Hand-over after the visit to the hotel and hospital group

They want a hand-pushed housekeeping cart. It takes clean linen to the rooms on open shelves and brings used linen and waste back in two separate bags. We would build 3,000 a year.

**Load**
- Three levels of clean goods, 35 kg each, with room on each for stacks 700 x 450 mm and 280 mm high. A full level may sag 5 mm, also when left loaded for days.
- Two bags of at least 90 litres, 15 kg each, filled through openings at least 270 mm both ways.
- Bags stay covered and out of guests' sight. A full one must come out from either side without being lifted over the top.

**Getting about**
- Service doors and lifts limit it to 650 mm wide as pushed and 2.3 m long. Staff must see over it: 1,250 mm high at most, closed.
- Empty, at most 50 kg.
- Pushed from either end, with grips 900 to 1,150 mm up and 30 mm of finger room. Expect a 180 N push, and 350 N from someone leaning on a handle.
- It must also move sideways to the wall, cross 1:12 ramps and 5 mm lift steps fully loaded, and be parked by foot from either end.
- It must not scuff corridor walls.

**Use**
- Covers open with one hand and stay open by themselves.
- The attendant's A4 room list travels with the cart, protected from splashes.
- Indoors, 5 to 35 °C, with damp linen and a daily wipe with disinfectant.

**Our side:** we have sheet-metal, tube, welding, machining, plastics and sewing shops, and regular suppliers of tooling, castings, extrusions, board, coatings, springs, wheels and standard hardware.

## Design

**What a loaded round asks**

1. *Loads.* I design for 400 N a level and 200 N a bag, above the 35 and 15 kg asked. With about 42 kg of cart, that is 3 x 40 + 2 x 20 + 42 = 202 kg. Each handle is designed for 200 N along the cart and 400 N down. The hardest case is the foot of a ramp.

**Linen in the middle, a bag at each end**

2. *Layout.* An open bay 870 mm long stands between two 475 mm cabinets. Two bags side by side at one end would shorten the cart. But at the 650 mm limit, less 46 mm for wall bumpers, three 30 mm rails and 12 mm hooks leave (604 - 90) / 2 - 24 = 233 mm per opening, under the 270 asked.

3. *Material.* The body is injection-moulded polypropylene (PP), coloured through. The alternative is sheet steel: about 5 m² at 1 mm weighs 39 kg, and eight castors add 6 kg. That is 45 kg before folds, handles and fittings. Its paint also chips, and then it rusts under damp linen.

4. *One tray, used three times.* Centre base, shelf and top deck come from one mould, 75 mm deep, with frame sockets in both faces. Three separate designs would save unused castor bosses on two trays and four socket caps on the top one, but need two more large moulds. The deck is 3 mm thick, on 40 mm ribs and two 62 mm beams. The frames leave 770 mm between them and 322 mm between decks.

**Eight wheels at the foot of a ramp**

5. *Castor count.* Four castors at the ends could carry the weight, at 50 kg each. But each base joint would then permanently carry about 990 N x 448 mm, less 300 N of cabinet and bag x 238 mm: 370 N·m, in a plastic that creeps. Four more castors under the bay remove that on level floor.

6. *Ramp.* With the foot of a 1:12 ramp under mid-cart, a rigid chassis would hold the middle castors 20 mm off the floor. So the chassis must bend. I estimate 1,300 N in each low joint bolt and 15 MPa in the ribs beside it, still to be tested. Those ribs taper from full depth into the deck ribs over about 140 mm, which avoids a sudden step.

7. *Bolt seats.* Each M8 joint bolt clamps two 40 x 40 x 3 mm plates. 1,300 N over 1,536 mm² is 0.85 MPa; a 16 mm washer would press with 9.5 MPa and sink in.

8. *Steering.* All eight 125 mm castors swivel. A fixed pair would track straighter but stop the cart moving sideways. Six have pedal brakes, including all four at the ends.

9. *Castor sockets.* Each 20 x 80 mm stem sits in a 25 x 2.5 mm steel tube pressed 66 mm into the base, so its grip ring works against steel and not creeping PP.

**Plastic frames that stay tight**

10. *Tenons.* Frames 50 mm thick stand on their flanges, with tenons in tapered sockets, so weight bypasses the screws. One tenon of each pair has 0.15 mm play a side, the other 1.2 mm: 0.3% shrinkage scatter over their 364 mm pitch is 1.1 mm. Cross screws hold the tenons in and can be retightened on the finished cart.

**Getting a full bag out**

11. *Bag and doors.* The bag measures 454 x 312 x 768 mm inside, about 109 litres. Taking it out through the top would mean lifting it nearly 800 mm. Instead, each cabinet has a door on both sides and 375 mm between its frames. The door is alike top and bottom, so one mould serves all four. It opens 126°.

12. *Latch.* A quarter-turn knob swings a steel cam 14 mm behind the upright's edge. A spring of about 22 N gives the friction that keeps it where it is set.

13. *Lid.* It hinges at the bay end and stops on its heel at 99°, past its balance, so it stays open by itself.

**Hands, walls and the room list**

14. *Handles.* Each has two 140 mm grips with 36 mm behind them. 400 N in the middle of one grip gives at most 400 x 140 / 4 = 14 N·m, about 21 MPa in its cored section, against PP's yield of about 30.

15. *Wall guards.* Turning 100 mm discs on the castor sockets reach 285.5 mm from the centre line, and 68 mm corner rollers 284 mm. Latch knobs stop at 282 mm.

16. *Room list.* A clear flap under each lid holds an A4 sheet, readable when the lid is open.

**How the pieces are made**

At 3,000 carts, most mouldings run 6,000 to 24,000 a year, which justifies steel moulds.

- Trays and end bases: injection-moulded with a central sprue; even decks, drafted ribs, slides for end holes.
- Frames: moulded square to the web, with open backs and slides for pivot holes.
- Collars and handles: moulded as shells open below, with slides for bolt holes. The sill notice is hot-stamped on the handles.
- Doors and lids: edge-gated, even walls; lifters form the lid's eyes and catches.
- Infill panels: moulded with snap barbs outside their outline.
- Sheet holder: clarified PP, 2 mm walls, polished mould.
- Rollers, bumpers, caps and pulls: PP, cored out. Latch knob: acetal.
- Latch cam: blanked from 3 mm S355, zinc plated. Latch spring: coiled stainless wire.
- Castor socket: turned and knurled from tube, zinc plated.
- Base saddle: turned from steel bar, zinc plated.
- Bags: coated polyester, cut and sewn.
- Bought: castors, their brake pedals capped in soft TPE, eyelets, door pins, screws, bolts, nuts and washers.

**Building it up**

1. Bolt the three bases together upside down; fit castor sockets, bumpers and castors.
2. Snap the panels into their frames. Stand the lower shelf frames, shelf, upper shelf frames and cabinet frames; drive their screws, those of the end bases through steel saddles.
3. Screw the pulls to the doors and hang the doors on their pins; fit the latches.
4. On the bench, cap the top tray and screw the rollers to the handles; bolt the collars to the tray and the handles to the collars.
5. Lower this top onto the frames; screw it from under the deck and through the bag openings.
6. Hang the bags. Fit the sheet holders to the lids and the lids to their pivots.

**Check against the brief**

The model that follows doesn't yet have two changes called for here, the steel tubes under the decks and the straps of the doors and lids; both hold up its release. Nor does it show the handles' sill notice yet.

- Length 2,060 mm of 2,300, width 571 mm of 650 as pushed, height 1,120 mm of 1,250 closed: met. But 280 mm stacks on the top deck, 1,064 mm up, reach 1,344 mm: **missed**. Question to the buyer: may they stop at 186 mm? Pushed sideways, the trailing castors' pedals swing out to about 348 mm from the centre line.
- Empty mass: about 42 kg estimated, to be weighed. The deck tubes called for here may add 7.5 kg at most.
- Stack room: met on the two lower levels, 770 x 515 x 322 mm for stacks of 700 x 450 x 280.
- Sag: estimated 3.3 mm at first, to be tested. **Missed** when a full load stays on for days: PP creeps past 5 mm. Steel tubes must run under each deck; their size, weight and effect on the ramp loads are to be worked out.
- Bags: met, 109 litres against 90. Their 15 kg stands on the end bases, which are to be load-tested. Openings: met, 300 mm between hooks at the narrowest, against 270.
- Covered: met, by lids, doors and panels. Removable from either side: met as modelled, a 314 mm bag through a 375 mm way; to be tested with a full bag under the door straps called for below.
- Grips: met, 992 to 1,021 mm up (900 to 1,150 asked), 36 mm finger room (30 asked). Handle loads: to be tested.
- Sideways movement: met, since all eight castors swivel. Ramp: to be tested. At the 50 kg allowed empty, the slope alone takes (105 + 30 + 50) x 9.81 / 12 = 151 N of the 180 N push. Rolling resistance must be measured; above 29 N, the castors need easier-rolling wheels. Bare, the outer base screws would bear on their notches with an estimated 30 MPa, which is PP's yield, and could bed in. Steel saddles 12 mm wide spread the load: 30 x (4.8 x 3.5) / (12 x 3.1) = 14 MPa.
- 5 mm steps: to be tested. I estimate 25 MPa round a castor socket on a 6 mm step at 4 km/h. Repeated daily, that may crack PP: the fatigue life is to be worked out, and the ties round the sockets thickened if it falls short. A loaded cart must not be rammed over a 13 mm sill. A notice hot-stamped on top of each handle says so.
- Foot parking from either end: pedals fitted; reach and holding to be tested.
- Wall scuffing: the guards stand outermost while the castors trail lengthways, but pedals swung out sideways reach about 60 mm past them and, if bare, would scuff a wall. So they have soft, non-marking caps, which touch first: these reach 112 mm from the swivel, the tyres 94.5 mm and the forks 85 mm. Whether caps and tyres leave walls clean is to be tested.
- Lids stay open: met, leaning 9° past upright. One-handed opening: to be tested.
- A4 list: the sheet, 297 x 210 mm, fits the flap's 308 x 226 mm inside; splash protection to be tested.
- Temperature, damp linen and disinfectant: to be tested, also on the zinc-plated parts.

Other trade-offs: the door's hinge edge stands 7 mm off the upright so that it can swing, and moulding scatter may open its upper gaps past 4 mm. Open doors and lids stop close to their pivots and are not for leaning on; a door's stop may yield at about 45 N on the latch edge. Straps must stop doors and lids farther from their pivots, those of the doors close under the collar, above the bag's way out; their strength is to be worked out.

design.py (build123d, millimetres) builds the pieces and their assembly, and ends with product, the parts list, where each made piece names the folder of its shop programs. Its other words: bodies: what moves as one, the first standing still; joins: how the copies of a body hold; joints: a tree, each at 0 in the pose drawn; flexible: thin and springy; stops: copies that meet at the end of a range; rolls: how it runs on the floor; springs: their two ends; order: each copy with the way it comes from, and how far; show: about six seconds of the product at work; along: threaded on before the wire is fixed; limbs: a latch, tab or flap that bends as part of its piece; carries: the load of its use; yearly: how many are made in a year; spec: the ratings, loads, sizes and flows of such a product. Part 1 of 2:

FILE: design.py
"""Housekeeping cart: an open bay of three trays between two bag cabinets, on eight castors."""
from math import atan, copysign, cos, degrees, radians, sin, sqrt, tan

from build123d import *


# Modules
WIDTH, BAY, CABINET = 525, 870, 475
GROUND, DECK, FRAME_H, FRAME_T = 200, 75, 720, 50
HALF_H = (FRAME_H - DECK) / 2
SHELF_Z, TOP_Z = GROUND + DECK + HALF_H, GROUND + DECK + FRAME_H
WALL, RIB, DRAFT, SHOW_DRAFT = 3, 2, 0.5, 1
SLOPE = tan(radians(DRAFT))
# Decks
STRIP, RIM, RECESS, MARK = 1, 4.5, 6, 0.6
SEAT_X, SEAT_W, SEAT_DEPTH, SEAT_Z = 131, 28, 8, 22
PAD_W, PAD_L, MARK_X, GATE_D, SPRUE_DRILL = 44, 32, 208, 20, 7
DECK_RIB, RIB_H, BEAM, BEAM_H, RIB_PITCH, BASE_RIB_PITCH, RUN_OUT = 2.2, 40, 2.6, 62, 103, 75, 150
CASTOR_IN, CASTOR_BOSS, CASTOR_BOX, TIE, LAND = 27, 34, 50, 4, 12
STEM_D, STEM_L, TUBE_D, TUBE_IN, TUBE_GRIP, TUBE_LEAD, KNURL_L = 20, 80, 25, DECK - RECESS - WALL, 0.1, 0.6, 40  # steel socket for a 20 x 80 push-in castor stem
# Tenons, cross screws and module bolts
TENON_X, TENON_W, TENON_L, TENON_IN = 182, 52, 36, 3.7
PLAY, FREE_PLAY = 0.15, 1.2  # one tenon of a pair locates, the other takes up the shrinkage
SCREW_AT, SCREW_D, SLOT_W, SLOT_H, PILOT, BOSS, DRIVER = 21, 4.8, 7, 5.2, 3.9, 9.5, 250
SOCKET_T = FRAME_T + 4
SADDLE_D, SADDLE_IN, SADDLE_HEAD, SADDLE_T = 12, 3.2, 20, 1.5  # steel saddle that spreads a base screw's load in its notch
BOLT_Z, HANDLE_BOLT_Z, BOLT_HOLE, PLATE, PLATE_T = 25, 40, 9, 40, 3  # M8 between 40 x 40 plate washers
PLATE_RIB, WASHER_T = (PLATE + WALL + 1) / 2, 1.6
# Frames and panels
BLOCK_W, BLOCK_H, PIVOT_IN, PIVOT_D, PIVOT_L, PIVOT_HEAD, KNUCKLE = 20, 36, 35, 8, 55, 12, 21.5
BLOCK_FLOOR = 7  # bears the door pin in a cabinet frame
UPRIGHT, PIVOT_X, PIVOT_HOLE = WIDTH / 2 - BLOCK_W, (WIDTH - BLOCK_W) / 2, PIVOT_D + 0.3
GROOVE_X, GROOVE_W, GROOVE_DEPTH, GROOVE_END, GROOVE_RAMP, GROOVE_RIB = 212, 34, 12, 50, 50, 108
JOG_W, JOG_L = 19, 60
WINDOW_Z, HOLE_Z, HOLE_PITCH, SMALL_HOLE, FRAME_RIB_PITCH = 182, 102, 33, 4, 63
NOTCH_W, NOTCH_H, NOTCH_DEPTH = 48, 55, 10
PANEL_W, PANEL_H, PANEL_R, PANEL_T, PANEL_BORDER, PANEL_SINK, BAND_W, BAND_SINK = 340, 236, 22, 6, 32, 7, 82, 1.5
LEDGE, CATCH, TAB_W, BARB = 8, 20, 24, 0.8
# Collar and bag
HINGE_RAIL, END_RAIL, MOUTH_W, MOUTH_R, LIP_Z, BEAD, BEAD_END = 54, 97, 466, 24, 34, 8, 190
MOUTH_L, MOUTH_Y = CABINET - HINGE_RAIL - END_RAIL, (END_RAIL - HINGE_RAIL) / 2
WELL_W, WELL_L, WELL_IN, WELL_DEPTH, SLOT = 180, 45, 18, 30, (24, 3, 1)
RAIL_PITCH, RAIL_Z, RAIL_HOLE, RAIL_PAD, RAIL_PAD_T = 80, 55, 9, 30, 1.2
HOOK, HOOK_BARB, HOOK_X, HOOK_Y, EYE_BORE, EYE_D = 6, 3, 119, 118, 12, 21
CLOTH, HEM, SEAM, LAP, BAG_GAP = 1, 28, 12, 20, 5
BAG_W, BAG_L, BAG_R = MOUTH_W - 2 * BAG_GAP, MOUTH_L - 2 * BAG_GAP, MOUTH_R - BAG_GAP
JOGGLE, JOGGLE_X, JOGGLE_UP = 30, BAG_W / 2 - BAG_R - 3, CLOTH + 0.1  # where the wall's end steps out over its start
BAND_START = JOGGLE_X - 2.5
EYE_Z = LIP_Z + HOOK - sqrt(EYE_BORE**2 - HOOK**2) / 2
EYE_LIFT = LIP_Z + (HOOK + HOOK_BARB) / 2 - EYE_Z  # to clear the barb
BAG_H = FRAME_H + EYE_Z + HEM / 2  # the bag stands on the end base
# Handle
HANDLE_L, CROWN, NOSE_H, GRIP_X, GRIP_W, GRIP_IN, CLEFT_IN = 106, 56, 30, 138, 140, 47, 70
GRIP_T, GRIP_H, FLUTES, FLUTE_PITCH = 22, 26, 11, 12
GRIP_Y = GRIP_T / 2 + 1 - HANDLE_L
ROLLER_X, ROLLER_Y, ROLLER_D, ROLLER_H, ROLLER_PIN, ROLLER_SEAT = 250, 86, 68, 16, 12, 5
# Lid, measured from its pivot
LID_IN, LID_UP, LID_OPEN, LID_W, LID_FRONT_W, LID_L, HEEL_R = 25, 17, 99, 504, 492, 368, 10
LID_TOP, LID_FRONT, RAISE_TOP, RAISE_FRONT, HUMP_TOP = 13, 5, 33, 12, 23
RAISE_W, KNEE, NOSE_W, NOSE_L, HUMP_W, HUMP_FADE, LIFT_W, LIFT_L = 350, 262, 176, 380, 60, 150, 124, 18
HEEL = HEEL_R + (LID_UP - HEEL_R + (RAISE_TOP - HEEL_R) * cos(radians(LID_OPEN))) / sin(radians(LID_OPEN))  # meets the collar when open
LUG_X, LUG_W, LUG_R, LID_HOLE = 236.5, 24, 10, 6.3
# Sheet holder for A4, measured from its pins
SHEET_W, SHEET_L, SHEET_T, SHEET_Y, SHEET_Z, SHEET_TILT, THUMB_D = 312, 230, 2, -26, 19, 5, 54
SHEET_BACK, SHEET_FACE, SHEET_RIM, SHEET_PIN, SHEET_PIN_L, EAR_L, SHEET_OPEN = 4, -4, 8, 4, 4.5, 36, 126
CLIP_X, CLIP_W, CLIP_TURN, CLIP_EYE, TOOTH_W, TOOTH_L, EYE_X = 96, 16, 8, (8, 5.4, 1), 4.5, 3.6, SHEET_W / 2 + 2.5
# Door, measured from its pivot axis
DOOR_SPAN, DOOR_H, DOOR_FACE, DOOR_BACK, DOOR_NOTCH = CABINET - 2 * PIVOT_IN, FRAME_H - 6, 9.5, -9.9, 18.5
BLOCK_Y, DOOR_GAP, DOOR_PAD = FRAME_H / 2 - BLOCK_H, 3.5, 1.5
DOOR_STEP = BLOCK_Y - DOOR_GAP
DOOR_DROP = DOOR_GAP - DOOR_PAD - WASHER_T  # it stands on a nylon washer
SINK_W, SINK_H, SINK, PULL_X, PULL_W, PULL_SCREW, PULL_Z, PULL_T = 328, 612, 8, 301, 42, 58, -4.5, 3
KNOB_X, KNOB_BOSS, KNOB_Z, WING_L, WING_H, SHANK, SQUARE = 346, 32, 15.5, 26, 14, 13, 8  # the wing stays inside the bumpers and rollers
CAM_Z, CAM_T, CAM_W, CAM_HUB, CAM_REACH, SLEEVE_END = -14.2, 3, 18, 24, 58, -13
SPRING_D, SPRING_WIRE, SPRING_COILS, SPRING_FREE, SPRING_L = 23.5, 1.5, 4, 48, KNOB_Z - WALL - CAM_Z
DOOR_OPEN = 180 - 2 * degrees(atan(DOOR_FACE / DOOR_NOTCH))
# Castor
WHEEL_D, WHEEL_W, HUB_D, TRAIL, FORK_W, BUMPER_D, BUMPER_H = 125, 32, 92, 32, 50, 100, 15
TUBE_OUT = BUMPER_H + 1  # the steel socket stands on the stem's flange and carries the cart past the bumper
STEM_SEAT = GROUND - TUBE_OUT
RING_Z, RING_H, RING_T, RING_D = GROUND + 40, 12, 0.8, STEM_D + 0.08  # split spring ring on the stem, as squeezed by the socket
FORK_TOP, PEDAL_Y, PEDAL_Z, PEDAL_TURN = STEM_SEAT - 3, -78, 130, 23

CUT = Mode.SUBTRACT
SIDES = (-1, 1)
ENDS = (Rot(0, 0, 0), Rot(0, 0, 180))
FORWARD, BACKWARD, FLIP = Rot(90, 0, 0), Rot(-90, 0, 0), Rot(180, 0, 0)  # z toward -y, +y and -z


def rect(w, l, r=0):
    with BuildSketch() as s:
        RectangleRounded(w, l, r) if r else Rectangle(w, l)
    return s.sketch


def disc(d):
    with BuildSketch() as s:
        Circle(d / 2)
    return s.sketch


def outline(corners, inset=0):
    """A polygon through (x, y) or (x, y, corner radius), counter-clockwise."""
    with BuildSketch() as s:
        Polygon(*[c[:2] for c in corners], align=None)
        for x, y, r in [c for c in corners if len(c) == 3]:
            fillet(s.vertices().sort_by_distance((x, y, 0))[0], r)
        if inset:
            offset(amount=-inset, kind=Kind.INTERSECTION)
    return s.sketch


def both_sides(half):
    return half + [(-c[0], *c[1:]) for c in reversed(half)]


def grid(x, y):
    return [(i * x, j * y) for i in SIDES for j in SIDES]


def pad(sketch, z0, z1, at=((0, 0),), draft=DRAFT, mode=Mode.ADD):
    """Extrudes a sketch from z0 to z1, narrowing by the draft, at each place."""
    solid = extrude(sketch, abs(z1 - z0), dir=(0, 0, 1), taper=draft, mode=Mode.PRIVATE)
    with Locations(*at):
        add(Pos(0, 0, z0) * (solid if z1 > z0 else solid.mirror(Plane.XY)), mode=mode)


def pocket(sketch, z0, z1, at=((0, 0),), draft=DRAFT):
    pad(sketch, z0, z1, at, draft, CUT)


def bore(d, depth, at):
    pocket(disc(d), 0, -depth, at, 0)


def across(sketch, width, x=(0,), mode=Mode.ADD):
    """Extrudes a side view (y, z) about each x."""
    pad(sketch, -width / 2, width / 2, [Plane.YZ.offset(v).location for v in x], 0, mode)


def turned(profile):
    with BuildPart() as p:
        revolve(Plane.XZ * outline(profile), Axis.Z)
    return p.part


def spoked(shell, count, rib):  # ribs of that side view under a round shell
    low, high = min(c[1] for c in rib), max(c[1] for c in rib)
    with BuildPart() as spoke:
        pad(rect(200, RIB + 0.5), high + 1, low - 1)
        pad(outline(rib), -RIB, RIB, [FORWARD], 0, Mode.INTERSECT)
    with BuildPart() as p:
        add(shell)
        with PolarLocations(0, count):
            add(spoke.part)
    return p.part


# ---------------------------------------------------------------- decks
def on_ends(length, x, z, ends=ENDS):
    """Places on a deck's end faces, z outward."""
    return [end * Pos(s * x, -length / 2, z) * FORWARD for end in ends for s in SIDES]


def skirt(length, roof, strips):
    """A deck's shell, open below, with raised strips (y, length) on its sides."""
    for y, run, half in [(0, length, WIDTH / 2 - STRIP)] + [(y, run, WIDTH / 2) for y, run in strips]:
        section = outline(both_sides([(half, 0), (half - DECK * SLOPE, DECK, 2)]))
        pad(section, -run / 2, run / 2, [Pos(0, y) * FORWARD], 0)
    fillet([e for e in edges() if abs(e.center().Y) > length / 2 - 0.01 and e.center().Z > 1], 1.5)
    pocket(rect(WIDTH - 2 * (STRIP + WALL), length - 2 * WALL, 2), 0, roof)


def corner_strips(length):
    return [(s * (length - FRAME_T) / 2, FRAME_T) for s in SIDES]


def socket_places(length):
    return grid(TENON_X, length / 2 - (FRAME_T + WALL + 0.8) / 2)


def sockets(length, roof, low, mortises):  # four tapered sockets for the frames' tenons
    places = grid(TENON_X, length / 2 - (SOCKET_T + WALL) / 2 + 0.5)
    pad(rect(TENON_W + 2 * WALL + 1, SOCKET_T - WALL + 1), roof, low, places)
    for mouth, end in mortises:
        pocket(rect(TENON_W, FRAME_T - WALL + 0.2), mouth, end, socket_places(length))


def screw_slot():
    return rect(SLOT_W, SLOT_H, SLOT_H / 2 - 0.1)


def cross_holes(length, z):  # screw slots in the sockets' inner walls; their core pins come through the end wall
    bore(BOLT_HOLE, 2 * WALL, on_ends(length, TENON_X, z))
    pocket(screw_slot(), 1 - FRAME_T, -SOCKET_T - 2, on_ends(length, TENON_X, z), 0)


def bolt_seats(length, roof, z, ends):  # each plate washer lies between two full-depth ribs
    ribs = [(x, y) for x, y in grid(SEAT_X - PLATE_RIB, (length - SOCKET_T) / 2 - 1) if ENDS[y > 0] in ends]
    pad(rect(WALL, SOCKET_T), roof, 0, ribs)
    bore(BOLT_HOLE, 2 * WALL, on_ends(length, SEAT_X, z, ends))


def run_out(roof):  # tapers a full-depth rib into a deck rib, along y from the deck's end
    tip = FRAME_T + RUN_OUT
    with BuildPart() as p:
        pad(rect(BEAM, RUN_OUT), roof, 0, [(0, tip - RUN_OUT / 2)])
        across(outline([(SOCKET_T + 1, 0), (tip, 0), (tip, roof - RIB_H + 1)]), 2 * BEAM, mode=CUT)
    return p.part


def underside(length, roof, pitch, count, castors, ends):  # ribs and castor sockets
    inner, beam, side = TENON_X - (TENON_W + WALL) / 2, WIDTH / 2 - CASTOR_IN - CASTOR_BOX / 2, WIDTH / 2 - STRIP - WALL / 2
    rows = [pitch * (i - count // 2) for i in range(count)]
    pad(rect(DECK_RIB, length - WALL), roof, roof - RIB_H, [(x, 0) for x in (-inner, PLATE_RIB - SEAT_X, 0, SEAT_X - PLATE_RIB, inner)])
    pad(rect(BEAM, length - WALL), roof, roof - BEAM_H, [(s * beam, 0) for s in SIDES])
    # The ribs beside the module bolts carry the chassis over the foot of a ramp
    with Locations(*[end * Pos(s * x, -length / 2) for end in ends for s in SIDES for x in (SEAT_X - PLATE_RIB, inner)]):
        add(run_out(roof))
    # The cross ribs leave a channel open behind each screw, for the driver
    pad(rect(2 * inner, DECK_RIB), roof, roof - RIB_H, [(0, y) for y in rows])
    pad(rect(side - beam, DECK_RIB), roof, roof - RIB_H, [(s * (side + beam) / 2, y) for s in SIDES for y in rows])
    for y in [y for y in rows if abs(y) < length / 2 - SOCKET_T - DRIVER]:
        pad(rect(beam - inner + 1, DECK_RIB), roof, roof - RIB_H, [(s * (beam + inner) / 2, y) for s in SIDES])
    # Each boss is tied four ways into a box that two walls close with the skirt's corner
    pad(disc(CASTOR_BOSS), roof, 0, castors)
    for tie in (rect(CASTOR_BOX, TIE), rect(TIE, CASTOR_BOX)):
        pad(tie, roof, 0, castors)
    pad(rect(CASTOR_BOX, TIE), roof, 0, [(x, y - copysign(CASTOR_BOX / 2, y)) for x, y in castors])
    pad(rect(TIE, CASTOR_BOX + WALL), roof, 0, [(x - copysign(CASTOR_BOX / 2, x), y - copysign(1, y)) for x, y in castors])
    pocket(disc(TUBE_D + 1.4), 0, roof, castors)
    for lands in (rect(TUBE_D + 3, LAND), rect(LAND, TUBE_D + 3)):  # the bore is drafted between four straight lands that grip the steel socket
        pad(lands, roof, 0, castors)
    pocket(disc(TUBE_D - TUBE_GRIP), 0, roof, castors, 0)


def castor_places(length):
    return grid(WIDTH / 2 - CASTOR_IN, length / 2 - CASTOR_IN)


TRAY_PADS = grid(SEAT_X, (BAY - PAD_L) / 2 - 2)
SEAT_HOLES = on_ends(CABINET, SEAT_X, SEAT_Z + 7, ENDS[:1])


def make_tray():
    floor = DECK - RECESS
    with BuildPart() as p:
        skirt(BAY, floor - WALL, corner_strips(BAY) + [(0, FRAME_T)])
        pocket(rect(WIDTH - 2 * RIM, BAY - 2 * RIM, 2), DECK, floor, draft=5)
        pad(rect(PAD_W, PAD_L, 2), floor, DECK, TRAY_PADS, 5)
        pocket(rect(PAD_W - 2 * WALL, PAD_L - WALL - 2, 1), floor - WALL, DECK - WALL, grid(SEAT_X, (BAY - PAD_L) / 2 - 1.2), 2)
        pad(rect(TENON_W, PAD_W, 2), floor, floor + MARK, [(s * MARK_X, 0) for s in SIDES], 5)
        pad(disc(GATE_D), floor, floor + MARK, draft=5)
        with Locations((0, 0, floor + MARK)):  # the sprue is drilled off
            Cone(0, SPRUE_DRILL / 2, 0.3 * SPRUE_DRILL, align=(Align.CENTER, Align.CENTER, Align.MAX), mode=CUT)
        pad(rect(STRIP + WALL, FRAME_T), 0, -WALL, [(s * (WIDTH - STRIP - WALL) / 2, 0) for s in SIDES], 5)
        underside(BAY, floor - WALL, RIB_PITCH, 7, castor_places(BAY), ENDS)
        sockets(BAY, floor - WALL, 0, [(DECK, DECK / 2), (0, DECK / 2)])
        for z in (SCREW_AT, DECK - SCREW_AT):
            cross_holes(BAY, z)
        bore(2 * BOLT_HOLE, 0.5, [end * Pos(0, -BAY / 2, DECK / 2) * FORWARD for end in ENDS])  # clears the frame's sprue mark
        bolt_seats(BAY, floor - WALL, BOLT_Z, ENDS)
    return p.part


def base_notches():  # screw notches in the end base's sockets, open below
    with BuildPart() as p:
        z, half, top = DECK - SCREW_AT, (SADDLE_D + SLOT_W - SCREW_D) / 2, SADDLE_D / 2 + 0.2
        notch = outline(both_sides([(half + 0.3, DECK / 2 - z - 1), (half, top, top)]))
        pad(notch, 1 - FRAME_T, -SOCKET_T - 2, on_ends(CABINET, TENON_X, z), 0)
    return p.part


def make_end_base():
    roof = DECK - WALL
    seats = [(s * SEAT_X, -CABINET / 2) for s in SIDES]
    with BuildPart() as p:
        skirt(CABINET, roof, corner_strips(CABINET))
        pad(rect(SEAT_W + 2 * WALL, SEAT_DEPTH + WALL - 1), roof, SEAT_Z - WALL, [(x, y + (SEAT_DEPTH + WALL + 1) / 2) for x, y in seats])
        pocket(rect(SEAT_W, 2 * SEAT_DEPTH, 1), DECK, SEAT_Z, seats)
        bore(SMALL_HOLE, SEAT_DEPTH + 2 * WALL, SEAT_HOLES)
        underside(CABINET, roof, BASE_RIB_PITCH, 3, castor_places(CABINET)[::2], ENDS[1:])
        pad(rect(TUBE_D + 4, TIE), roof, TUBE_IN, [Pos(c) * Rot(0, 0, 45 * s) for c in castor_places(CABINET)[::2] for s in SIDES])  # stops for the steel sockets
        sockets(CABINET, roof, DECK / 2, [(DECK, DECK / 2)])
        add(base_notches(), mode=CUT)
        pad(rect(WALL, SOCKET_T - 2), roof, 0, [(s * (TENON_X - (TENON_W + WALL) / 2 - 0.2), (CABINET - SOCKET_T) / 2) for s in SIDES])  # carries the socket's wall down beside the bolt
        bolt_seats(CABINET, roof, BOLT_Z, ENDS[1:])
    return p.part


def make_base_saddle():  # the screw's head stands on z = 0
    r, head, end = SCREW_D / 2 + 0.1, SADDLE_HEAD / 2, -SADDLE_T - SADDLE_IN
    return turned([(r, end), (SADDLE_D / 2, end), (SADDLE_D / 2, -SADDLE_T), (head, -SADDLE_T), (head, 0), (r, 0)])


def round_mouth(w, l, z):
    """The eight hook places on a w x l outline about the bag's middle, z inward."""
    return [Pos(0, 0, z) * Rot(0, 0, turn) * Pos(s * along, reach / 2) * FORWARD
            for turn, along, reach in [(0, HOOK_X, l), (90, HOOK_Y, w), (180, HOOK_X, l), (270, HOOK_Y, w)] for s in SIDES]


def mouth(grow=0):
    return Pos(0, MOUTH_Y) * rect(MOUTH_W + 2 * grow, MOUTH_L + 2 * grow, MOUTH_R + grow)


RAIL_HOLES = [Pos(i * RAIL_PITCH / 2, CABINET / 2, RAIL_Z) * BACKWARD for i in (-3, -1, 1, 3)]
RAIL_SLOTS = [Pos(i * RAIL_PITCH, CABINET / 2, RAIL_Z + 7) * BACKWARD for i in (-1, 0, 1)]
LUGS = [(s * LUG_X, CABINET / 2 - LID_IN) for s in SIDES]
WELL = [(0, WELL_IN + (WELL_L - CABINET) / 2)]

def make_collar():
    roof, flare = DECK - WALL, (DECK + 2 - LIP_Z) * SLOPE
    with BuildPart() as p:
        skirt(CABINET, roof, [((CABINET - FRAME_T) / 2, FRAME_T), ((END_RAIL + 8 - CABINET) / 2, END_RAIL + 8)])
        pad(mouth(WALL + flare), roof, LIP_Z)
        sockets(CABINET, roof, 0, [(0, roof)])
        pad(rect(14, WALL), roof, 0, [(s * PIVOT_X, CABINET / 2 - PIVOT_IN) for s in SIDES])  # ribs that keep the upper door pins in
        bolt_seats(CABINET, roof, BOLT_Z, ENDS[1:])
        bolt_seats(CABINET, roof, HANDLE_BOLT_Z, ENDS[:1])
        pad(rect(WALL + 0.5, END_RAIL - WALL), roof, 0, [(s * (SEAT_X - PLATE_RIB), (END_RAIL - CABINET) / 2) for s in SIDES])  # ties the handle's bolts to the mouth
        with BuildSketch(mode=Mode.PRIVATE) as bead:
            add(mouth(BEAD))
            Rectangle(2 * BEAD_END, CABINET, mode=CUT)
        pad(bead.sketch, DECK, DECK + 1.5, draft=0)
        pocket(mouth(flare), DECK + 2, LIP_Z)
        pad(rect(WELL_W + 2 * WALL, WELL_L + 2 * WALL, 6), roof, roof - WELL_DEPTH, WELL, 3)
        pocket(rect(WELL_W, WELL_L, 3), DECK, DECK - WELL_DEPTH, WELL, 3)
        pad(rect(PAD_W, LUG_W, 2), DECK, DECK + MARK, [(s * SEAT_X, y) for s in SIDES for y in (CABINET / 2 - LID_IN, (LUG_W - CABINET) / 2 + 2)], 5)
        # Lid lugs, cored from below
        with Locations(*[(x, y, DECK) for x, y in LUGS]):
            add(lug(0))
            add(lug(WALL), mode=CUT)
        across(Pos(CABINET / 2 - LID_IN, DECK + LID_UP) * disc(LID_HOLE), 2 * LUG_W, [x for x, _ in LUGS], CUT)
        # Bag hooks
        throat, tip = BAG_GAP + 4, HOOK + HOOK_BARB
        hook = outline([(-1, 0), (throat + 3, 0), (throat + 2.7, tip, 1), (throat + 0.3, tip, 1), (throat, HOOK), (-1, HOOK)])
        pad(hook, -HOOK / 2, HOOK / 2, [Pos(0, MOUTH_Y) * h * Rot(0, -90, 0) for h in round_mouth(MOUTH_W, MOUTH_L, LIP_Z)], 0)
        # Padded holes and slots through the hinge rail, for clip-on fittings
        pad(rect(RAIL_PAD, 2 * RAIL_PAD_T), LIP_Z, RAIL_Z + RAIL_HOLE + 2, [(h.position.X, CABINET / 2 - HINGE_RAIL) for h in RAIL_HOLES])
        bore(RAIL_HOLE, HINGE_RAIL + 2, RAIL_HOLES)
        pocket(rect(*SLOT), 0, -HINGE_RAIL - 1, RAIL_SLOTS, 0)
        cross_holes(CABINET, SCREW_AT)
    return p.part


def lug(t):
    """A lid lug standing on z = 0, t inside its outer faces."""
    with BuildPart() as p:
        pad(rect(LUG_W - 2 * t, 3 * LUG_R), -t, LID_UP + LUG_R)
        r = LUG_R - t
        across(outline(both_sides([(r + 0.5, -t), (r, LID_UP + r, r - 0.1)])), 2 * LUG_W, mode=Mode.INTERSECT)
    return p.part

# ---------------------------------------------------------------- frames and panels
def plug(root, play):  # a hollow tenon with a screw boss, along y from root and open at its back
    half, top = TENON_W / 2 - play, FRAME_T - TENON_IN
    plan = both_sides([(half - root * SLOPE, root), (half - TENON_L * SLOPE, TENON_L, 4)])
    with BuildPart() as p:
        pad(outline(plan), 0, top)
        across(outline([(TENON_L + 1, top - 2), (TENON_L + 1, top + 1), (TENON_L - 8, top + 1)]), 2 * TENON_W, mode=CUT)  # lead-in
        pocket(outline(plan, WALL), 0, top - WALL)
        pad(disc(BOSS), top - WALL, 0, [(0, SCREW_AT)])
        pad(rect(RIB, TENON_L - root - WALL), top - WALL, 1, [(0, (TENON_L + root) / 2)])
        for mouth in (0, top):
            pocket(disc(PILOT), mouth, top / 2, [(0, SCREW_AT)])
    return p.part


def make_socket_cap():
    return plug(RECESS - MARK, PLAY)


def tenon_places(height):
    return [end * Pos(s * TENON_X, height / 2) for end in ENDS for s in SIDES]


def window(grow):
    return rect(PANEL_W + 2 * grow, PANEL_H + 2 * grow, PANEL_R + grow)


def groove(height, t):
    """The flute of an upright, t inside the frame's face; it runs out at both ends."""
    length = height - 2 * GROOVE_END
    with BuildPart() as p:
        loft([Pos(0, 0, FRAME_T - t) * rect(GROOVE_W + 2 * t, length + t), Pos(0, 0, FRAME_T - GROOVE_DEPTH - t) * rect(GROOVE_W + 2 * t - 2, length + t - 2 * GROOVE_RAMP)], ruled=True)
    return p.part


def block_places(height, out):
    """Places on the pivot blocks' ends, so far out from the uprights; z outward."""
    return [end * Pos(s * (UPRIGHT + out), height / 2, FRAME_T / 2) * BACKWARD for end in ENDS for s in SIDES]


def block_cores(height):
    """The blocks' hollows and their two pivot holes."""
    floor = BLOCK_FLOOR if height == FRAME_H else WALL + 1
    with BuildPart() as p:
        pad(rect(BLOCK_W - WALL - 0.2, FRAME_T - 2 * WALL, 1), 0, floor - BLOCK_H, block_places(height, (BLOCK_W - WALL) / 2 - 0.2))
        pad(disc(PIVOT_HOLE), 0, -BLOCK_H - 1, [b * Pos(0, s * (PIVOT_IN - FRAME_T / 2)) for b in block_places(height, BLOCK_W / 2) for s in SIDES], 0)
    return p.part


TAB_PLACES = [Rot(0, 0, turn) * Pos(0, reach / 2) for turn, reach in [(0, PANEL_H), (90, PANEL_W), (180, PANEL_H), (270, PANEL_W)]]


def frame(height, windows, holes):
    """A cross frame lying face up: y is its height, about its middle."""
    web, flutes = FRAME_T - WALL, [(s * GROOVE_X, 0) for s in SIDES]
    bosses = [(x, holes + i * HOLE_PITCH) for x, _ in flutes for i in (0, 1)]
    with BuildPart() as p:
        pad(rect(2 * UPRIGHT, height + 2), 0, FRAME_T)
        fillet(p.edges().group_by(Axis.Z)[-1].filter_by(Axis.Y), WALL)
        pad(rect(2 * BLOCK_W, BLOCK_H + 4, 2), 0, FRAME_T, grid(UPRIGHT, (height - BLOCK_H) / 2 + 2))
        Box(WIDTH + 2, height, 3 * FRAME_T, mode=Mode.INTERSECT)
        pocket(rect(2 * (UPRIGHT - WALL), height - 2 * WALL, 2), 0, web)
        pad(window(0.5 + WALL), web, FRAME_T - CATCH, windows)
        pocket(window(0.5), FRAME_T - CATCH, web - PANEL_T, windows)
        pad(window(WALL - LEDGE), web - PANEL_T, 0, windows)
        pad(rect(RIB, height - WALL), web, 1, GridLocations(FRAME_RIB_PITCH, 0, 6, 1).local_locations)
        pad(rect(RIB, GROOVE_END), web, 1, grid(TENON_X + (TENON_W - WALL) / 2, (height - GROOVE_END - WALL) / 2))
        with Locations(*flutes):
            add(groove(height, WALL))
            add(groove(height, 0), mode=CUT)
        pad(disc(BOSS), web - GROOVE_DEPTH, web - GROOVE_DEPTH - 6, bosses)
        bore(SMALL_HOLE, FRAME_T, [(x, y, FRAME_T) for x, y in bosses])
        pocket(window(0.5), FRAME_T, FRAME_T - PANEL_T, windows)
        pocket(window(-LEDGE), FRAME_T - PANEL_T, 0, windows)
        pocket(rect(TAB_W + 4, 5), FRAME_T - PANEL_T, web - PANEL_T, [Pos(w) * t * Pos(0, -2.2) for w in windows for t in TAB_PLACES], 0)
        for place in tenon_places(height):
            add(place * plug(0.5 - WALL, PLAY if place.position.X > 0 else FREE_PLAY))
        add(block_cores(height), mode=CUT)
    return p.part


CABINET_WINDOWS = [(0, s * (FRAME_H / 2 - WINDOW_Z)) for s in SIDES]
JOGS = [(s * (UPRIGHT - WALL - (JOG_W + 1) / 2), 0) for s in SIDES]
SHELF_WINDOWS = [(0, WINDOW_Z - HALF_H / 2)]


def make_shelf_frame():
    return frame(HALF_H, SHELF_WINDOWS, HOLE_Z - HALF_H / 2)


def make_cabinet_frame():
    web, foot = FRAME_T - WALL, -FRAME_H / 2
    with BuildPart() as p:
        add(frame(FRAME_H, CABINET_WINDOWS, HALF_H + DECK + HOLE_Z + foot))
        pad(rect(JOG_W + WALL, JOG_L + 2 * WALL), web, web - GROOVE_DEPTH, JOGS, 3)
        with Locations(*[(s * GROOVE_X, 0) for s in SIDES]):
            add(groove(FRAME_H, 0), mode=CUT)
        pocket(rect(JOG_W, JOG_L, 5), FRAME_T, FRAME_T - GROOVE_DEPTH, JOGS, 3)
        pad(rect(GROOVE_W + 2, WALL), FRAME_T - GROOVE_DEPTH, FRAME_T - 1, [(s * GROOVE_X, GROOVE_RIB) for s in SIDES])
        pad(rect(NOTCH_W + 2 * WALL, NOTCH_H + WALL - 1), web, web - NOTCH_DEPTH, [(s * SEAT_X, foot + (NOTCH_H + WALL + 1) / 2) for s in SIDES])
        pocket(rect(NOTCH_W, 2 * NOTCH_H, 1), FRAME_T, FRAME_T - NOTCH_DEPTH, [(s * SEAT_X, foot) for s in SIDES])
        pad(rect(UPRIGHT - TENON_X - TENON_W / 2, WALL), web, 1, grid((UPRIGHT + TENON_X + (TENON_W - 2 * WALL) / 2) / 2, -foot - BLOCK_H + BLOCK_FLOOR / 2 + 1))  # ribs behind the pivot blocks
        lead_in = outline([(UPRIGHT - 1, -1), (UPRIGHT - WALL - 0.5, 6), (UPRIGHT - WALL - 0.5, -1)])  # for the latch's cam
        pocket(lead_in, -CAM_REACH, CAM_REACH, [end * FORWARD for end in ENDS], 0)
        bore(SMALL_HOLE, WALL, [(s * (GROOVE_X + 1), foot + BLOCK_H, FRAME_T) for s in SIDES])
    return p.part


def make_panel():
    with BuildPart() as p:
        pad(window(0), -PANEL_T, 0)
        fillet(p.edges().group_by(Axis.Z)[-1], 2)
        pocket(window(-WALL), -PANEL_T, -WALL)
        add(panel_sink(WALL))
        add(panel_sink(0), mode=CUT)
        pad(disc(9), -BAND_SINK, 0, draft=50)  # gate boss
        # Snap tabs
        hook = 0.5 + BARB
        tab = outline([(-WALL + 0.2, -WALL), (-2.2, -CATCH - 5), (-0.3, -CATCH - 5), (hook, -CATCH - 1), (hook, -CATCH - 0.1), (0.1, -CATCH - 0.1), (-0.1, -WALL)])
        pad(tab, -TAB_W / 2, TAB_W / 2, [t * Plane.YZ.location for t in TAB_PLACES], 0)
    return p.part


def panel_sink(t):
    """The panel's sunk field with its middle band, t behind the face."""
    w, h = PANEL_W - 2 * PANEL_BORDER + t, PANEL_H - 2 * PANEL_BORDER + t
    with BuildPart() as p:
        pad(rect(w, h, 18 + t / 2), -t, -t - PANEL_SINK, draft=50)
        pocket(rect(BAND_W + 8 - t, PANEL_H), -t - PANEL_SINK, -t - BAND_SINK, draft=45)
    return p.part


# ---------------------------------------------------------------- door and latch
def door_form(t):
    """The door as a solid, t inside its outer faces: x from the pivot, z outward."""
    face, mid, k = DOOR_FACE - t, DOOR_SPAN / 2, 0.8 * t
    floor, edge, notch = face - SINK, mid + DOOR_FACE - t, mid - DOOR_NOTCH - t
    step, top = DOOR_STEP - t, DOOR_H / 2 - t
    plan = both_sides([(notch, -top, 1.5), (notch, -step), (edge + 5, -step), (edge + 5, step), (notch, step), (notch, top, 1.5)])
    section = both_sides([(edge + 0.2, DOOR_BACK), (edge - 0.15, face, face)])
    with BuildPart() as p:
        pad(outline(plan), DOOR_BACK, face, [(mid, 0)])
        pad(outline(section), -DOOR_H, DOOR_H, [Pos(mid, 0) * FORWARD], 0, Mode.INTERSECT)
        pocket(rect(SINK_W + k, SINK_H + k, 14 + k / 2), face, floor, [(mid, 0)], 50)
        pad(rect(BAND_W + 12 - k, SINK_H + 20), floor, face - 3, [(mid, 0)], 45)
        for turn, tip, reach in [(-90, 44, 78), (90, 54, 104)]:  # the hinge side's tab and the latch's island
            island = outline(both_sides([(tip + 46, -10), (tip, reach, 16)]), k / 2)
            pad(island, floor, face, [Pos(mid, 0) * Rot(0, 0, turn) * Pos(0, -SINK_W / 2)], 45)
        pad(rect(11 - 2 * t, 100 - 2 * t, 5 - t), face, KNOB_Z - t - 1, [(PULL_X + PULL_W / 2 + 7, 0)], 5)
        pad(disc(KNOB_BOSS - 2 * t), face, KNOB_Z - t, [(KNOB_X, 0)], 3)
    return p.part


def pull_outline(inset):
    return Pos(PULL_X, 0) * outline([(-PULL_W / 2, -34, 5), (PULL_W / 2, -50, 5), (PULL_W / 2, 50, 5), (-PULL_W / 2, 34, 5)], inset)


PULL_SCREWS = [(PULL_X, s * PULL_SCREW) for s in SIDES]
PIVOTS = [Pos(0, s * (DOOR_STEP + DOOR_PAD)) * Rot(-90 * s, 0, 0) for s in SIDES]
HEEL_CUT = [(-2 * DOOR_FACE, DOOR_BACK - 1), (1, DOOR_BACK - 1), (-DOOR_FACE, 0), (-2 * DOOR_FACE, 0)]


def make_door():
    skin, knob = DOOR_FACE - WALL, [(KNOB_X, 0)]
    with BuildPart() as room:
        add(door_form(WALL))
        # Ribs that carry the open door's stop and the latch
        for thick, run, y in [(4.5, 150, 1.8), (3.5, 110, 10), (WALL, 60, 17.5)]:
            pocket(rect(run, thick), DOOR_FACE, DOOR_BACK - 1, [(run / 2 + 5, s * (DOOR_STEP - y)) for s in SIDES])
        pocket(rect(4.5, 2 * BLOCK_H - 16), DOOR_FACE, DOOR_BACK - 1, [(DOOR_NOTCH + 2.5, s * (DOOR_STEP + 9.5)) for s in SIDES])
        pocket(rect(CAM_REACH + 6, RIB), DOOR_FACE, DOOR_BACK + 1, [(KNOB_X + CAM_REACH / 2 + 11, s * 11) for s in SIDES])
    with BuildPart() as p:
        add(door_form(0))
        add(room.part, mode=CUT)
        # The heel is eased to swing past the upright; knuckles that are bored through
        pad(outline(HEEL_CUT), -DOOR_H, DOOR_H, [FORWARD], 0, CUT)
        socket = outline([(-8.5, -8.5, 8.3), (6.3, -8.5, 6.1), (6.6, skin + 0.1), (-6, skin + 0.1), (-8.7, 1)])
        for s in SIDES:
            pad(socket, -s * (DOOR_STEP - 1), -s * (DOOR_STEP + DOOR_PAD - KNUCKLE), [FORWARD], 0)
        pad(disc(15), -2 * DOOR_PAD, 0, PIVOTS, 0)
        pocket(disc(PIVOT_HOLE + 0.1), 0, -KNUCKLE, PIVOTS, DRAFT / 4)
        # Pull opening
        pocket(pull_outline(0), skin, DOOR_FACE, draft=0)
        pad(disc(7.5), skin, PULL_Z, PULL_SCREWS)
        pocket(disc(2.8), PULL_Z, skin, PULL_SCREWS, 0)
        # Latch sleeve, and a shroud round the spring whose gap stops the cam at both ends
        pad(disc(KNOB_BOSS), skin, CAM_Z - CAM_T, knob)
        pocket(disc(KNOB_BOSS - 2 * WALL + 0.5), CAM_Z - CAM_T, skin + 0.5, knob)
        pocket(rect(KNOB_BOSS, KNOB_BOSS), CAM_Z - CAM_T, SLEEVE_END, [(KNOB_X + (KNOB_BOSS - CAM_W) / 2, (KNOB_BOSS - CAM_W) / 2)], 0)
        pad(disc(SHANK + 2 * WALL + 0.5), KNOB_Z - WALL, SLEEVE_END, knob)
        pocket(disc(SHANK + 0.8), KNOB_Z, SLEEVE_END, knob)
    return p.part


def make_door_pull():
    with BuildPart() as p:
        pad(rect(PULL_W + 2, 2 * PULL_SCREW + 14, 8), PULL_Z - PULL_T, PULL_Z, [(PULL_X, 0)])
        pad(pull_outline(0.2), PULL_Z, DOOR_FACE + 0.5)
        pocket(pull_outline(2.2), DOOR_FACE + 0.5, PULL_Z)
        bore(3.8, PULL_T, [(x, y, PULL_Z) for x, y in PULL_SCREWS])
    return p.part


def make_latch_knob():
    top = KNOB_Z + WING_H
    with BuildPart() as p:
        pad(rect(2 * WING_L, 4.6), KNOB_Z + 1, top, draft=2)
        pad(outline(both_sides([(WING_L / 2, KNOB_Z), (WING_L / 2 - 0.5, top, 11)])), -KNOB_BOSS, KNOB_BOSS, [FORWARD], 0, Mode.INTERSECT)
        pad(disc(WING_L + 2), KNOB_Z, KNOB_Z + 2.5, draft=SHOW_DRAFT)
        pad(disc(SHANK + 0.4), KNOB_Z, CAM_Z)
        pad(rect(SQUARE, SQUARE, 0.8), CAM_Z, CAM_Z - CAM_T + 0.3, draft=0)
        pocket(disc(3.4), CAM_Z - CAM_T, KNOB_Z + 1.5)
    return p.part


def make_latch_cam():
    with BuildPart() as p:
        with BuildSketch():
            Circle(CAM_HUB / 2)
            with Locations((CAM_REACH / 2, 0)):
                SlotOverall(CAM_REACH, CAM_W)
            RectangleRounded(SQUARE + 0.1, SQUARE + 0.1, 0.5, mode=CUT)
        extrude(amount=CAM_T)
    return p.part


def make_latch_spring():  # draws the knob's flange onto the door, so that friction holds it
    return washer(SPRING_D - 2 * SPRING_WIRE, SPRING_D, SPRING_L)


# ---------------------------------------------------------------- handle
def grip_section(t):
    half = GRIP_T / 2 - t
    return Pos(GRIP_Y, 0) * outline(both_sides([(half, 0), (half - 0.5, GRIP_H - t, half - 1.5)]))


def handle_form(t):
    """The handle as a solid, t inside its outer faces; its back lies at y = 0."""
    inner, outer, nose = GRIP_X - GRIP_W / 2, GRIP_X + GRIP_W / 2, -HANDLE_L
    plan = both_sides([(28, -CLEFT_IN, 5), (44, nose, 10), (inner, nose, 6), (inner, -GRIP_IN, 18), (outer, -GRIP_IN, 18), (outer, nose, 6), (WIDTH / 2, nose, 22), (WIDTH / 2, 10)])
    side = [(0, -5), (-t / 4, DECK), (-CROWN, DECK, 70), (nose - 10, NOSE_H - 8), (nose - 10, -5)]
    with BuildPart() as p:
        pad(outline(plan, t), 0, DECK + 1, draft=SHOW_DRAFT)
        across(outline(side, t), 2 * WIDTH, mode=Mode.INTERSECT)
        if t == 0:
            walls = p.faces().filter_by(lambda f: 0.01 < f.normal_at().Z < 0.03)
            fillet(walls.edges().filter_by(lambda e: min(v.Z for v in e.vertices()) > 1), 4)
        across(grip_section(t), GRIP_W + 20, [s * GRIP_X for s in SIDES])
    return p.part


HANDLE_WALL = WALL + (HANDLE_BOLT_Z + PLATE / 2 + 5) * WALL / 4 / (DECK + 5)  # of its back, at the plates' upper edge
ROLLERS = [(s * ROLLER_X, -ROLLER_Y) for s in SIDES]
HANDLE_BOLTS = [Pos(s * SEAT_X, 0, HANDLE_BOLT_Z) * BACKWARD for s in SIDES]


def make_handle():
    flutes = [s * GRIP_X + (i - FLUTES // 2) * FLUTE_PITCH for s in SIDES for i in range(FLUTES)]
    teeth = [(x, GRIP_Y) for x in flutes]
    with BuildPart() as room:
        add(handle_form(WALL))
        # Roller pins tied six ways, and ribs beside the bolts
        pocket(disc(ROLLER_PIN + 0.8), DECK - 15, ROLLER_SEAT, ROLLERS)
        for turn, run in [(0, 2 * ROLLER_Y), (60, ROLLER_Y + 9), (120, ROLLER_Y + 9)]:
            pocket(rect(WALL + 0.5, run), DECK - 2, ROLLER_H + 1, [Pos(r) * Rot(0, 0, turn) for r in ROLLERS])
        pocket(rect(WALL, GRIP_IN), DECK, -1, [(s * SEAT_X + i * PLATE_RIB, -GRIP_IN / 2) for s in SIDES for i in SIDES])
        pocket(rect(RIB + 0.5, GRIP_T), GRIP_H, -1, teeth)
    with BuildSketch() as flute:
        with Locations((GRIP_Y, GRIP_H)):
            Rectangle(GRIP_T + 6, GRIP_H - 6)
        add(grip_section(1), mode=CUT)
    with BuildPart() as p:
        add(handle_form(0))
        add(room.part, mode=CUT)
        pad(rect(48, 4), 0, NOSE_H, [(0, 1 - CLEFT_IN)], SHOW_DRAFT)  # step in the cleft
        across(flute.sketch, 4, flutes, CUT)
        pad(rect(RIB, GRIP_T - 2), 0, -3, teeth, 5)
        with BuildPart(mode=CUT):
            pad(disc(ROLLER_D + 3), 0, ROLLER_H + 1, ROLLERS)
            pocket(disc(ROLLER_PIN + 4), ROLLER_H + 1, 0, ROLLERS)
        pocket(disc(4.6), ROLLER_SEAT, 44, ROLLERS)
        bore(BOLT_HOLE, 2 * WALL, HANDLE_BOLTS)
    return p.part


def make_corner_roller():
    r, hub = ROLLER_D / 2, ROLLER_PIN / 2 + 0.3
    shell = turned([(hub, ROLLER_SEAT), (hub + 2.5, ROLLER_SEAT), (hub + 2.6, ROLLER_H - 5), (r - 9, ROLLER_H - 5), (r - 8, ROLLER_H - 3), (r - 3.3, ROLLER_H - 3), (r - 3, 0), (r, 0), (r - 0.3, ROLLER_H, 2.5), (r - 10, ROLLER_H), (r - 11, ROLLER_H - 2.5), (hub + 2.6, ROLLER_H - 2.5), (hub + 2.5, ROLLER_H), (hub + 0.1, ROLLER_H)])
    return spoked(shell, 12, [(hub + 1, ROLLER_SEAT + 0.5), (r - 2, 1), (r - 2, ROLLER_H - 2.6), (hub + 1, ROLLER_H - 2.6)])

# ---------------------------------------------------------------- lid
def lid_form(t):
    """The shut lid as a solid, t inside its outer faces; the pivot is the x axis."""
    low, behind = -LID_UP - 5, 2 * HEEL + 10
    plan = both_sides([(LID_FRONT_W / 2, -LID_L, 20), (LID_W / 2, -40), (LID_W / 2, behind)])
    raised = both_sides([(NOSE_W / 2, -NOSE_L, 14), (RAISE_W / 2 - 3, -KNEE, 40), (RAISE_W / 2 + 7, behind)])
    hump = both_sides([(HUMP_W / 2, 8 - NOSE_L, 26), (HUMP_W + 4, -HUMP_FADE)])
    with BuildPart() as p:
        pad(outline(plan, t), -LID_UP, RAISE_TOP)
        across(outline([(behind + 5, low), (behind + 5, LID_TOP + 1), (-NOSE_L, LID_FRONT), (-NOSE_L, low)], t), 2 * LID_W, mode=Mode.INTERSECT)
        fillet(p.faces().sort_by(Axis.Z)[-1].edges().filter_by(lambda e: e.center().Y < HEEL), 6 - t)
        pad(outline(raised, t), -LID_UP, RAISE_TOP + 2, draft=10)
        side = [(HEEL + 0.45, low), (HEEL - 0.1, RAISE_TOP + 0.5, HEEL_R), (-NOSE_L - 20, RAISE_FRONT - 1), (-NOSE_L - 20, low)]
        across(outline(side, t), 2 * LID_W, mode=Mode.INTERSECT)
        pad(outline(hump, t / 2), LID_FRONT + 2 - t, HUMP_TOP - t, draft=30)
    return p.part


LID_NOTCHES = [(s * LUG_X, 2) for s in SIDES]
LID_EASE = [(0, -LID_UP), (HEEL + 6, -LID_UP - 1), (HEEL + 6, -9), (HEEL - 1, -9)]
RIM_NOTCHES = [(s * LID_W / 2, -24) for s in SIDES]
HOLDER = Pos(0, SHEET_Y, SHEET_Z) * Rot(SHEET_TILT, 0, 0)
SHEET_FRONT = SHEET_BACK - SHEET_L
_, CLIP_Y, CLIP_Z = (HOLDER * Pos(0, SHEET_FRONT, SHEET_FACE)).position
RESTS = [(HOLDER * Pos(s * x, y, SHEET_RIM + 0.3)).position for s in SIDES for x, y in [(CLIP_X + CLIP_W, SHEET_FRONT), (SHEET_W / 2 - 1, -EAR_L - 4)]]
CLIP_EYES = [Pos(s * CLIP_X, CLIP_Y, CLIP_Z + CLIP_EYE[1] / 2 - 0.4) * BACKWARD for s in SIDES]

def make_lid():
    with BuildPart() as room:
        add(lid_form(WALL))
        pocket(rect(WALL, 44), LID_TOP, 3 - LID_UP, [(s * (LUG_X - LUG_W / 2 - 2.2), -6) for s in SIDES])
        # The sheet holder's eyes, its springy catches with their finger tails, its rests, and a ledge for the sheet
        eye = outline(both_sides([(6.5, RAISE_TOP - SHEET_Z), (6, -6, 5)])[::-1])
        across(Pos(SHEET_Y, SHEET_Z) * eye, WALL, [s * EYE_X for s in SIDES], CUT)
        across(Pos(SHEET_Y, SHEET_Z) * disc(SHEET_PIN + 0.3), WALL, [s * EYE_X for s in SIDES])
        clip = outline([(-1.2, 25), (-3.4, 25), (-2.8, -8), (-1.9, -8), (-1.45, -4)])
        across(Pos(CLIP_Y, CLIP_Z) * clip, CLIP_W, [s * CLIP_X for s in SIDES], CUT)
        pad(rect(*CLIP_EYE), 0, -4, CLIP_EYES, 0)
        for x, y, z in RESTS:
            pocket(rect(7, RIB), RAISE_TOP, z, [Pos(x, y) * Rot(0, 0, copysign(45, x))])
        pocket(rect(SHEET_W - 12, RIB), RAISE_TOP, SHEET_Z + 5, [(0, SHEET_Y + SHEET_BACK + 2)])
    with BuildPart() as p:
        add(lid_form(0))
        pad(rect(4, 27, 1), -LID_UP, LID_TOP - 5, [(s * LID_W / 2, -1) for s in SIDES])
        add(room.part, mode=CUT)
        pad(rect(LIFT_W, LIFT_L + 2, 2), -LID_UP, -LID_UP + 6, [(0, 1 - NOSE_L - LIFT_L / 2)])
        pocket(rect(LIFT_W - 2 * WALL, LIFT_L - WALL, 1), -LID_UP + 6, -LID_UP + WALL, [(0, -NOSE_L - (LIFT_L - WALL) / 2)])
        pocket(rect(LUG_W + 1.2, 40), -LID_UP, LID_TOP + 1, LID_NOTCHES)
        pocket(rect(10, 10), -LID_UP, 6 - LID_UP, RIM_NOTCHES, 3)
        across(outline(LID_EASE), 2 * LID_W, mode=CUT)
        across(disc(LID_HOLE), 2 * LUG_W, [x for x, _ in LID_NOTCHES], CUT)
    return p.part


def sheet_plan(inset):
    return outline(both_sides([(SHEET_W / 2, SHEET_FRONT, 8), (SHEET_W / 2, SHEET_BACK)]), inset)


EAR_SLITS = [(s * (SHEET_W / 2 - SHEET_T - 2), SHEET_BACK) for s in SIDES]


def make_sheet_holder():
    """A shallow tray that hinges on two pins; slits let their ears spring into the lid's eyes, and two square-faced teeth hold it shut."""
    with BuildPart() as p:
        pad(sheet_plan(0), SHEET_RIM, SHEET_FACE, draft=SHOW_DRAFT)
        pad(disc(THUMB_D), SHEET_FACE, SHEET_FACE + SHEET_T, [(0, SHEET_FRONT)], 0)
        pocket(sheet_plan(SHEET_T), SHEET_RIM, SHEET_FACE + SHEET_T, draft=SHOW_DRAFT)
        across(disc(SHEET_PIN), SHEET_PIN_L + 1, [s * (SHEET_W + SHEET_PIN_L - 1) / 2 for s in SIDES])
        tooth = outline([(1, 0), (1, 7.5), (-TOOTH_L, 0.8), (-TOOTH_L, 0)])
        across(Pos(SHEET_FRONT, SHEET_FACE) * tooth, TOOTH_W, [s * CLIP_X for s in SIDES])
        pocket(rect(WALL, 2 * EAR_L, 1.4), SHEET_RIM, SHEET_FACE, EAR_SLITS)
        pad(disc(7), SHEET_FACE, SHEET_FACE - 0.8, [(0, SHEET_FRONT - 16), (0, SHEET_FRONT + SHEET_L / 2)], 30)  # thumb pip and gate boss
    return p.part


# ---------------------------------------------------------------- bag
def cloth_band(inset, height, lapped):
    """A strip of cloth round the bag, hanging from z = 0, with holes for the eyelets."""
    w, l, r = BAG_W / 2 - inset, BAG_L / 2 - inset, BAG_R - inset

    def edge(t):
        x, y = JOGGLE_X - t * tan(radians(JOGGLE / 2)), l - t
        lap = [(x, y, CLOTH + t), (x - JOGGLE_UP / tan(radians(JOGGLE)), y + JOGGLE_UP, 2 * CLOTH - t), (BAND_START - LAP, y + JOGGLE_UP)]
        return [(BAND_START, y), (t - w, y, r - t), (t - w, -y, r - t), (w - t, -y, r - t), (w - t, y, r - t), *(lap if lapped else [(JOGGLE_X, y)])]

    with BuildPart() as p:
        pad(outline(edge(0) + edge(CLOTH)[::-1]), 0, -height, draft=0)
        bore(EYE_BORE + 1, 3 * CLOTH, round_mouth(2 * w - 4 * CLOTH, 2 * l - 4 * CLOTH, -HEM / 2))
    return p.part


def make_bag_wall():  # its ends overlap and are sewn through
    return cloth_band(0, BAG_H, True)


def make_bag_hem():  # a facing that is sewn to the wall all along
    return cloth_band(CLOTH, HEM, False)


def bag_pan(inset, height):
    with BuildPart() as p:
        pad(rect(BAG_W - 2 * inset, BAG_L - 2 * inset, BAG_R - inset), inset - CLOTH, height, draft=0)
        fillet(p.edges().group_by(Axis.Z)[0], 3 * CLOTH - inset)
    return p.part


def make_bag_bottom():  # its seam allowance is turned up all round
    with BuildPart() as p:
        add(bag_pan(CLOTH, SEAM))
        add(bag_pan(2 * CLOTH, SEAM), mode=CUT)
    return p.part


def make_eyelet():
    r, a, b = EYE_BORE / 2, -1, 2 * CLOTH + 1.5
    return turned([(r, a), (EYE_D / 2, a), (EYE_D / 2, 0), (r + 0.5, 0), (r + 0.5, 2 * CLOTH), (EYE_D / 2, 2 * CLOTH), (EYE_D / 2 - 1, b, 1), (r, b, 1)])


# ---------------------------------------------------------------- bumper and bought castor
def make_bumper():
    r, hub, roof = BUMPER_D / 2, TUBE_D / 2 + 0.3, BUMPER_H - WALL
    shell = turned([(hub, 0), (hub + WALL + 0.5, 0), (hub + WALL + 0.7, roof), (r - WALL - 0.3, roof, 9), (r - WALL, 0), (r, 0), (r - 0.3, BUMPER_H, 12), (hub + 0.2, BUMPER_H)])
    return spoked(shell, 20, [(hub + 1, 0.5), (r - 1.5, 0.5), (r - 1.5, roof + 1.5, 10.5), (hub + 1, roof + 1.5)])


def make_castor_socket():  # knurled where it is pressed in
    r, top = TUBE_D / 2, TUBE_OUT + TUBE_IN
    return turned([(STEM_D / 2, 0), (r, 0), (r, top - TUBE_LEAD), (r - TUBE_LEAD, top), (STEM_D / 2, top)])


def make_castor_stem():
    seat, r, tip = STEM_SEAT, STEM_D / 2 - 0.1, STEM_SEAT + STEM_L
    ring_groove = [(r, RING_Z), (r - RING_T, RING_Z), (r - RING_T, RING_Z + RING_H), (r, RING_Z + RING_H)]
    return turned([(0, FORK_TOP - 20), (8, FORK_TOP - 20), (8, FORK_TOP), (22, FORK_TOP), (22, seat), (r, seat), *ring_groove, (r, tip, 1), (0, tip)])


def make_grip_ring():
    with BuildPart() as p:
        add(turned([(RING_D / 2 - RING_T, 0), (RING_D / 2, 0, 0.6), (RING_D / 2, RING_H, 0.6), (RING_D / 2 - RING_T, RING_H)]))
        pocket(rect(RING_D, 3), 0, RING_H, [Rot(0, 0, 45) * Pos(RING_D / 2, 0)], 0)
    return p.part


AXLE = Pos(0, -TRAIL, WHEEL_D / 2) * Rot(0, 90, 0)
PEDAL = Pos(0, PEDAL_Y, PEDAL_Z) * Rot(0, 90, 0)
TREAD = Pos(0, -97, 121) * Rot(8, 0, 0)


def castor_fork(tail):
    side = [(28, FORK_TOP), *tail, (-40, 124, 10), (-44, 88, 40), (-58, 52, 16), (-30, 36, 16), (10, 70, 60), (28, 120, 60)]
    with BuildPart() as p:
        across(outline(side), FORK_W)
        fillet(p.faces().filter_by(Axis.X).edges().filter_by(lambda e: e.center().Z < FORK_TOP - 0.1), 3)
        pad(outline(both_sides([(FORK_W / 2 + 1, -120), (FORK_W / 2 + 1, 27, FORK_W / 2 - 1)])), 0, FORK_TOP, draft=0, mode=Mode.INTERSECT)
        pocket(disc(WHEEL_D + 6), -WHEEL_W / 2 - 1, WHEEL_W / 2 + 1, [AXLE], 0)
        pocket(disc(10.2), -FORK_W / 2 + 3, FORK_W / 2 - 3, [AXLE], 0)
        for s in SIDES:
            pocket(disc(20), s * FORK_W / 2, s * (FORK_W / 2 - 1.5), [AXLE], 30)
        pocket(disc(16.2), FORK_TOP, FORK_TOP - 21, draft=0)
    return p.part


def make_plain_fork():
    return castor_fork([(-28, FORK_TOP), (-34, 140, 6)])


def make_braked_fork():
    with BuildPart() as p:
        add(castor_fork([(-52, FORK_TOP, 50), (PEDAL_Y - 9, PEDAL_Z - 2, 6), (PEDAL_Y + 4, PEDAL_Z - 12, 6), (-58, 130, 12)]))
        across(outline([(-46, FORK_TOP), (-100, FORK_TOP), (-100, 100), (-46, 100)]), 27, mode=CUT)
        pocket(disc(6.2), -FORK_W / 2, FORK_W / 2, [PEDAL], 0)
        across(Pos(-40, 150) * disc(7), 4, [s * FORK_W / 2 for s in SIDES], CUT)  # seats of the brake's rivet
    return p.part
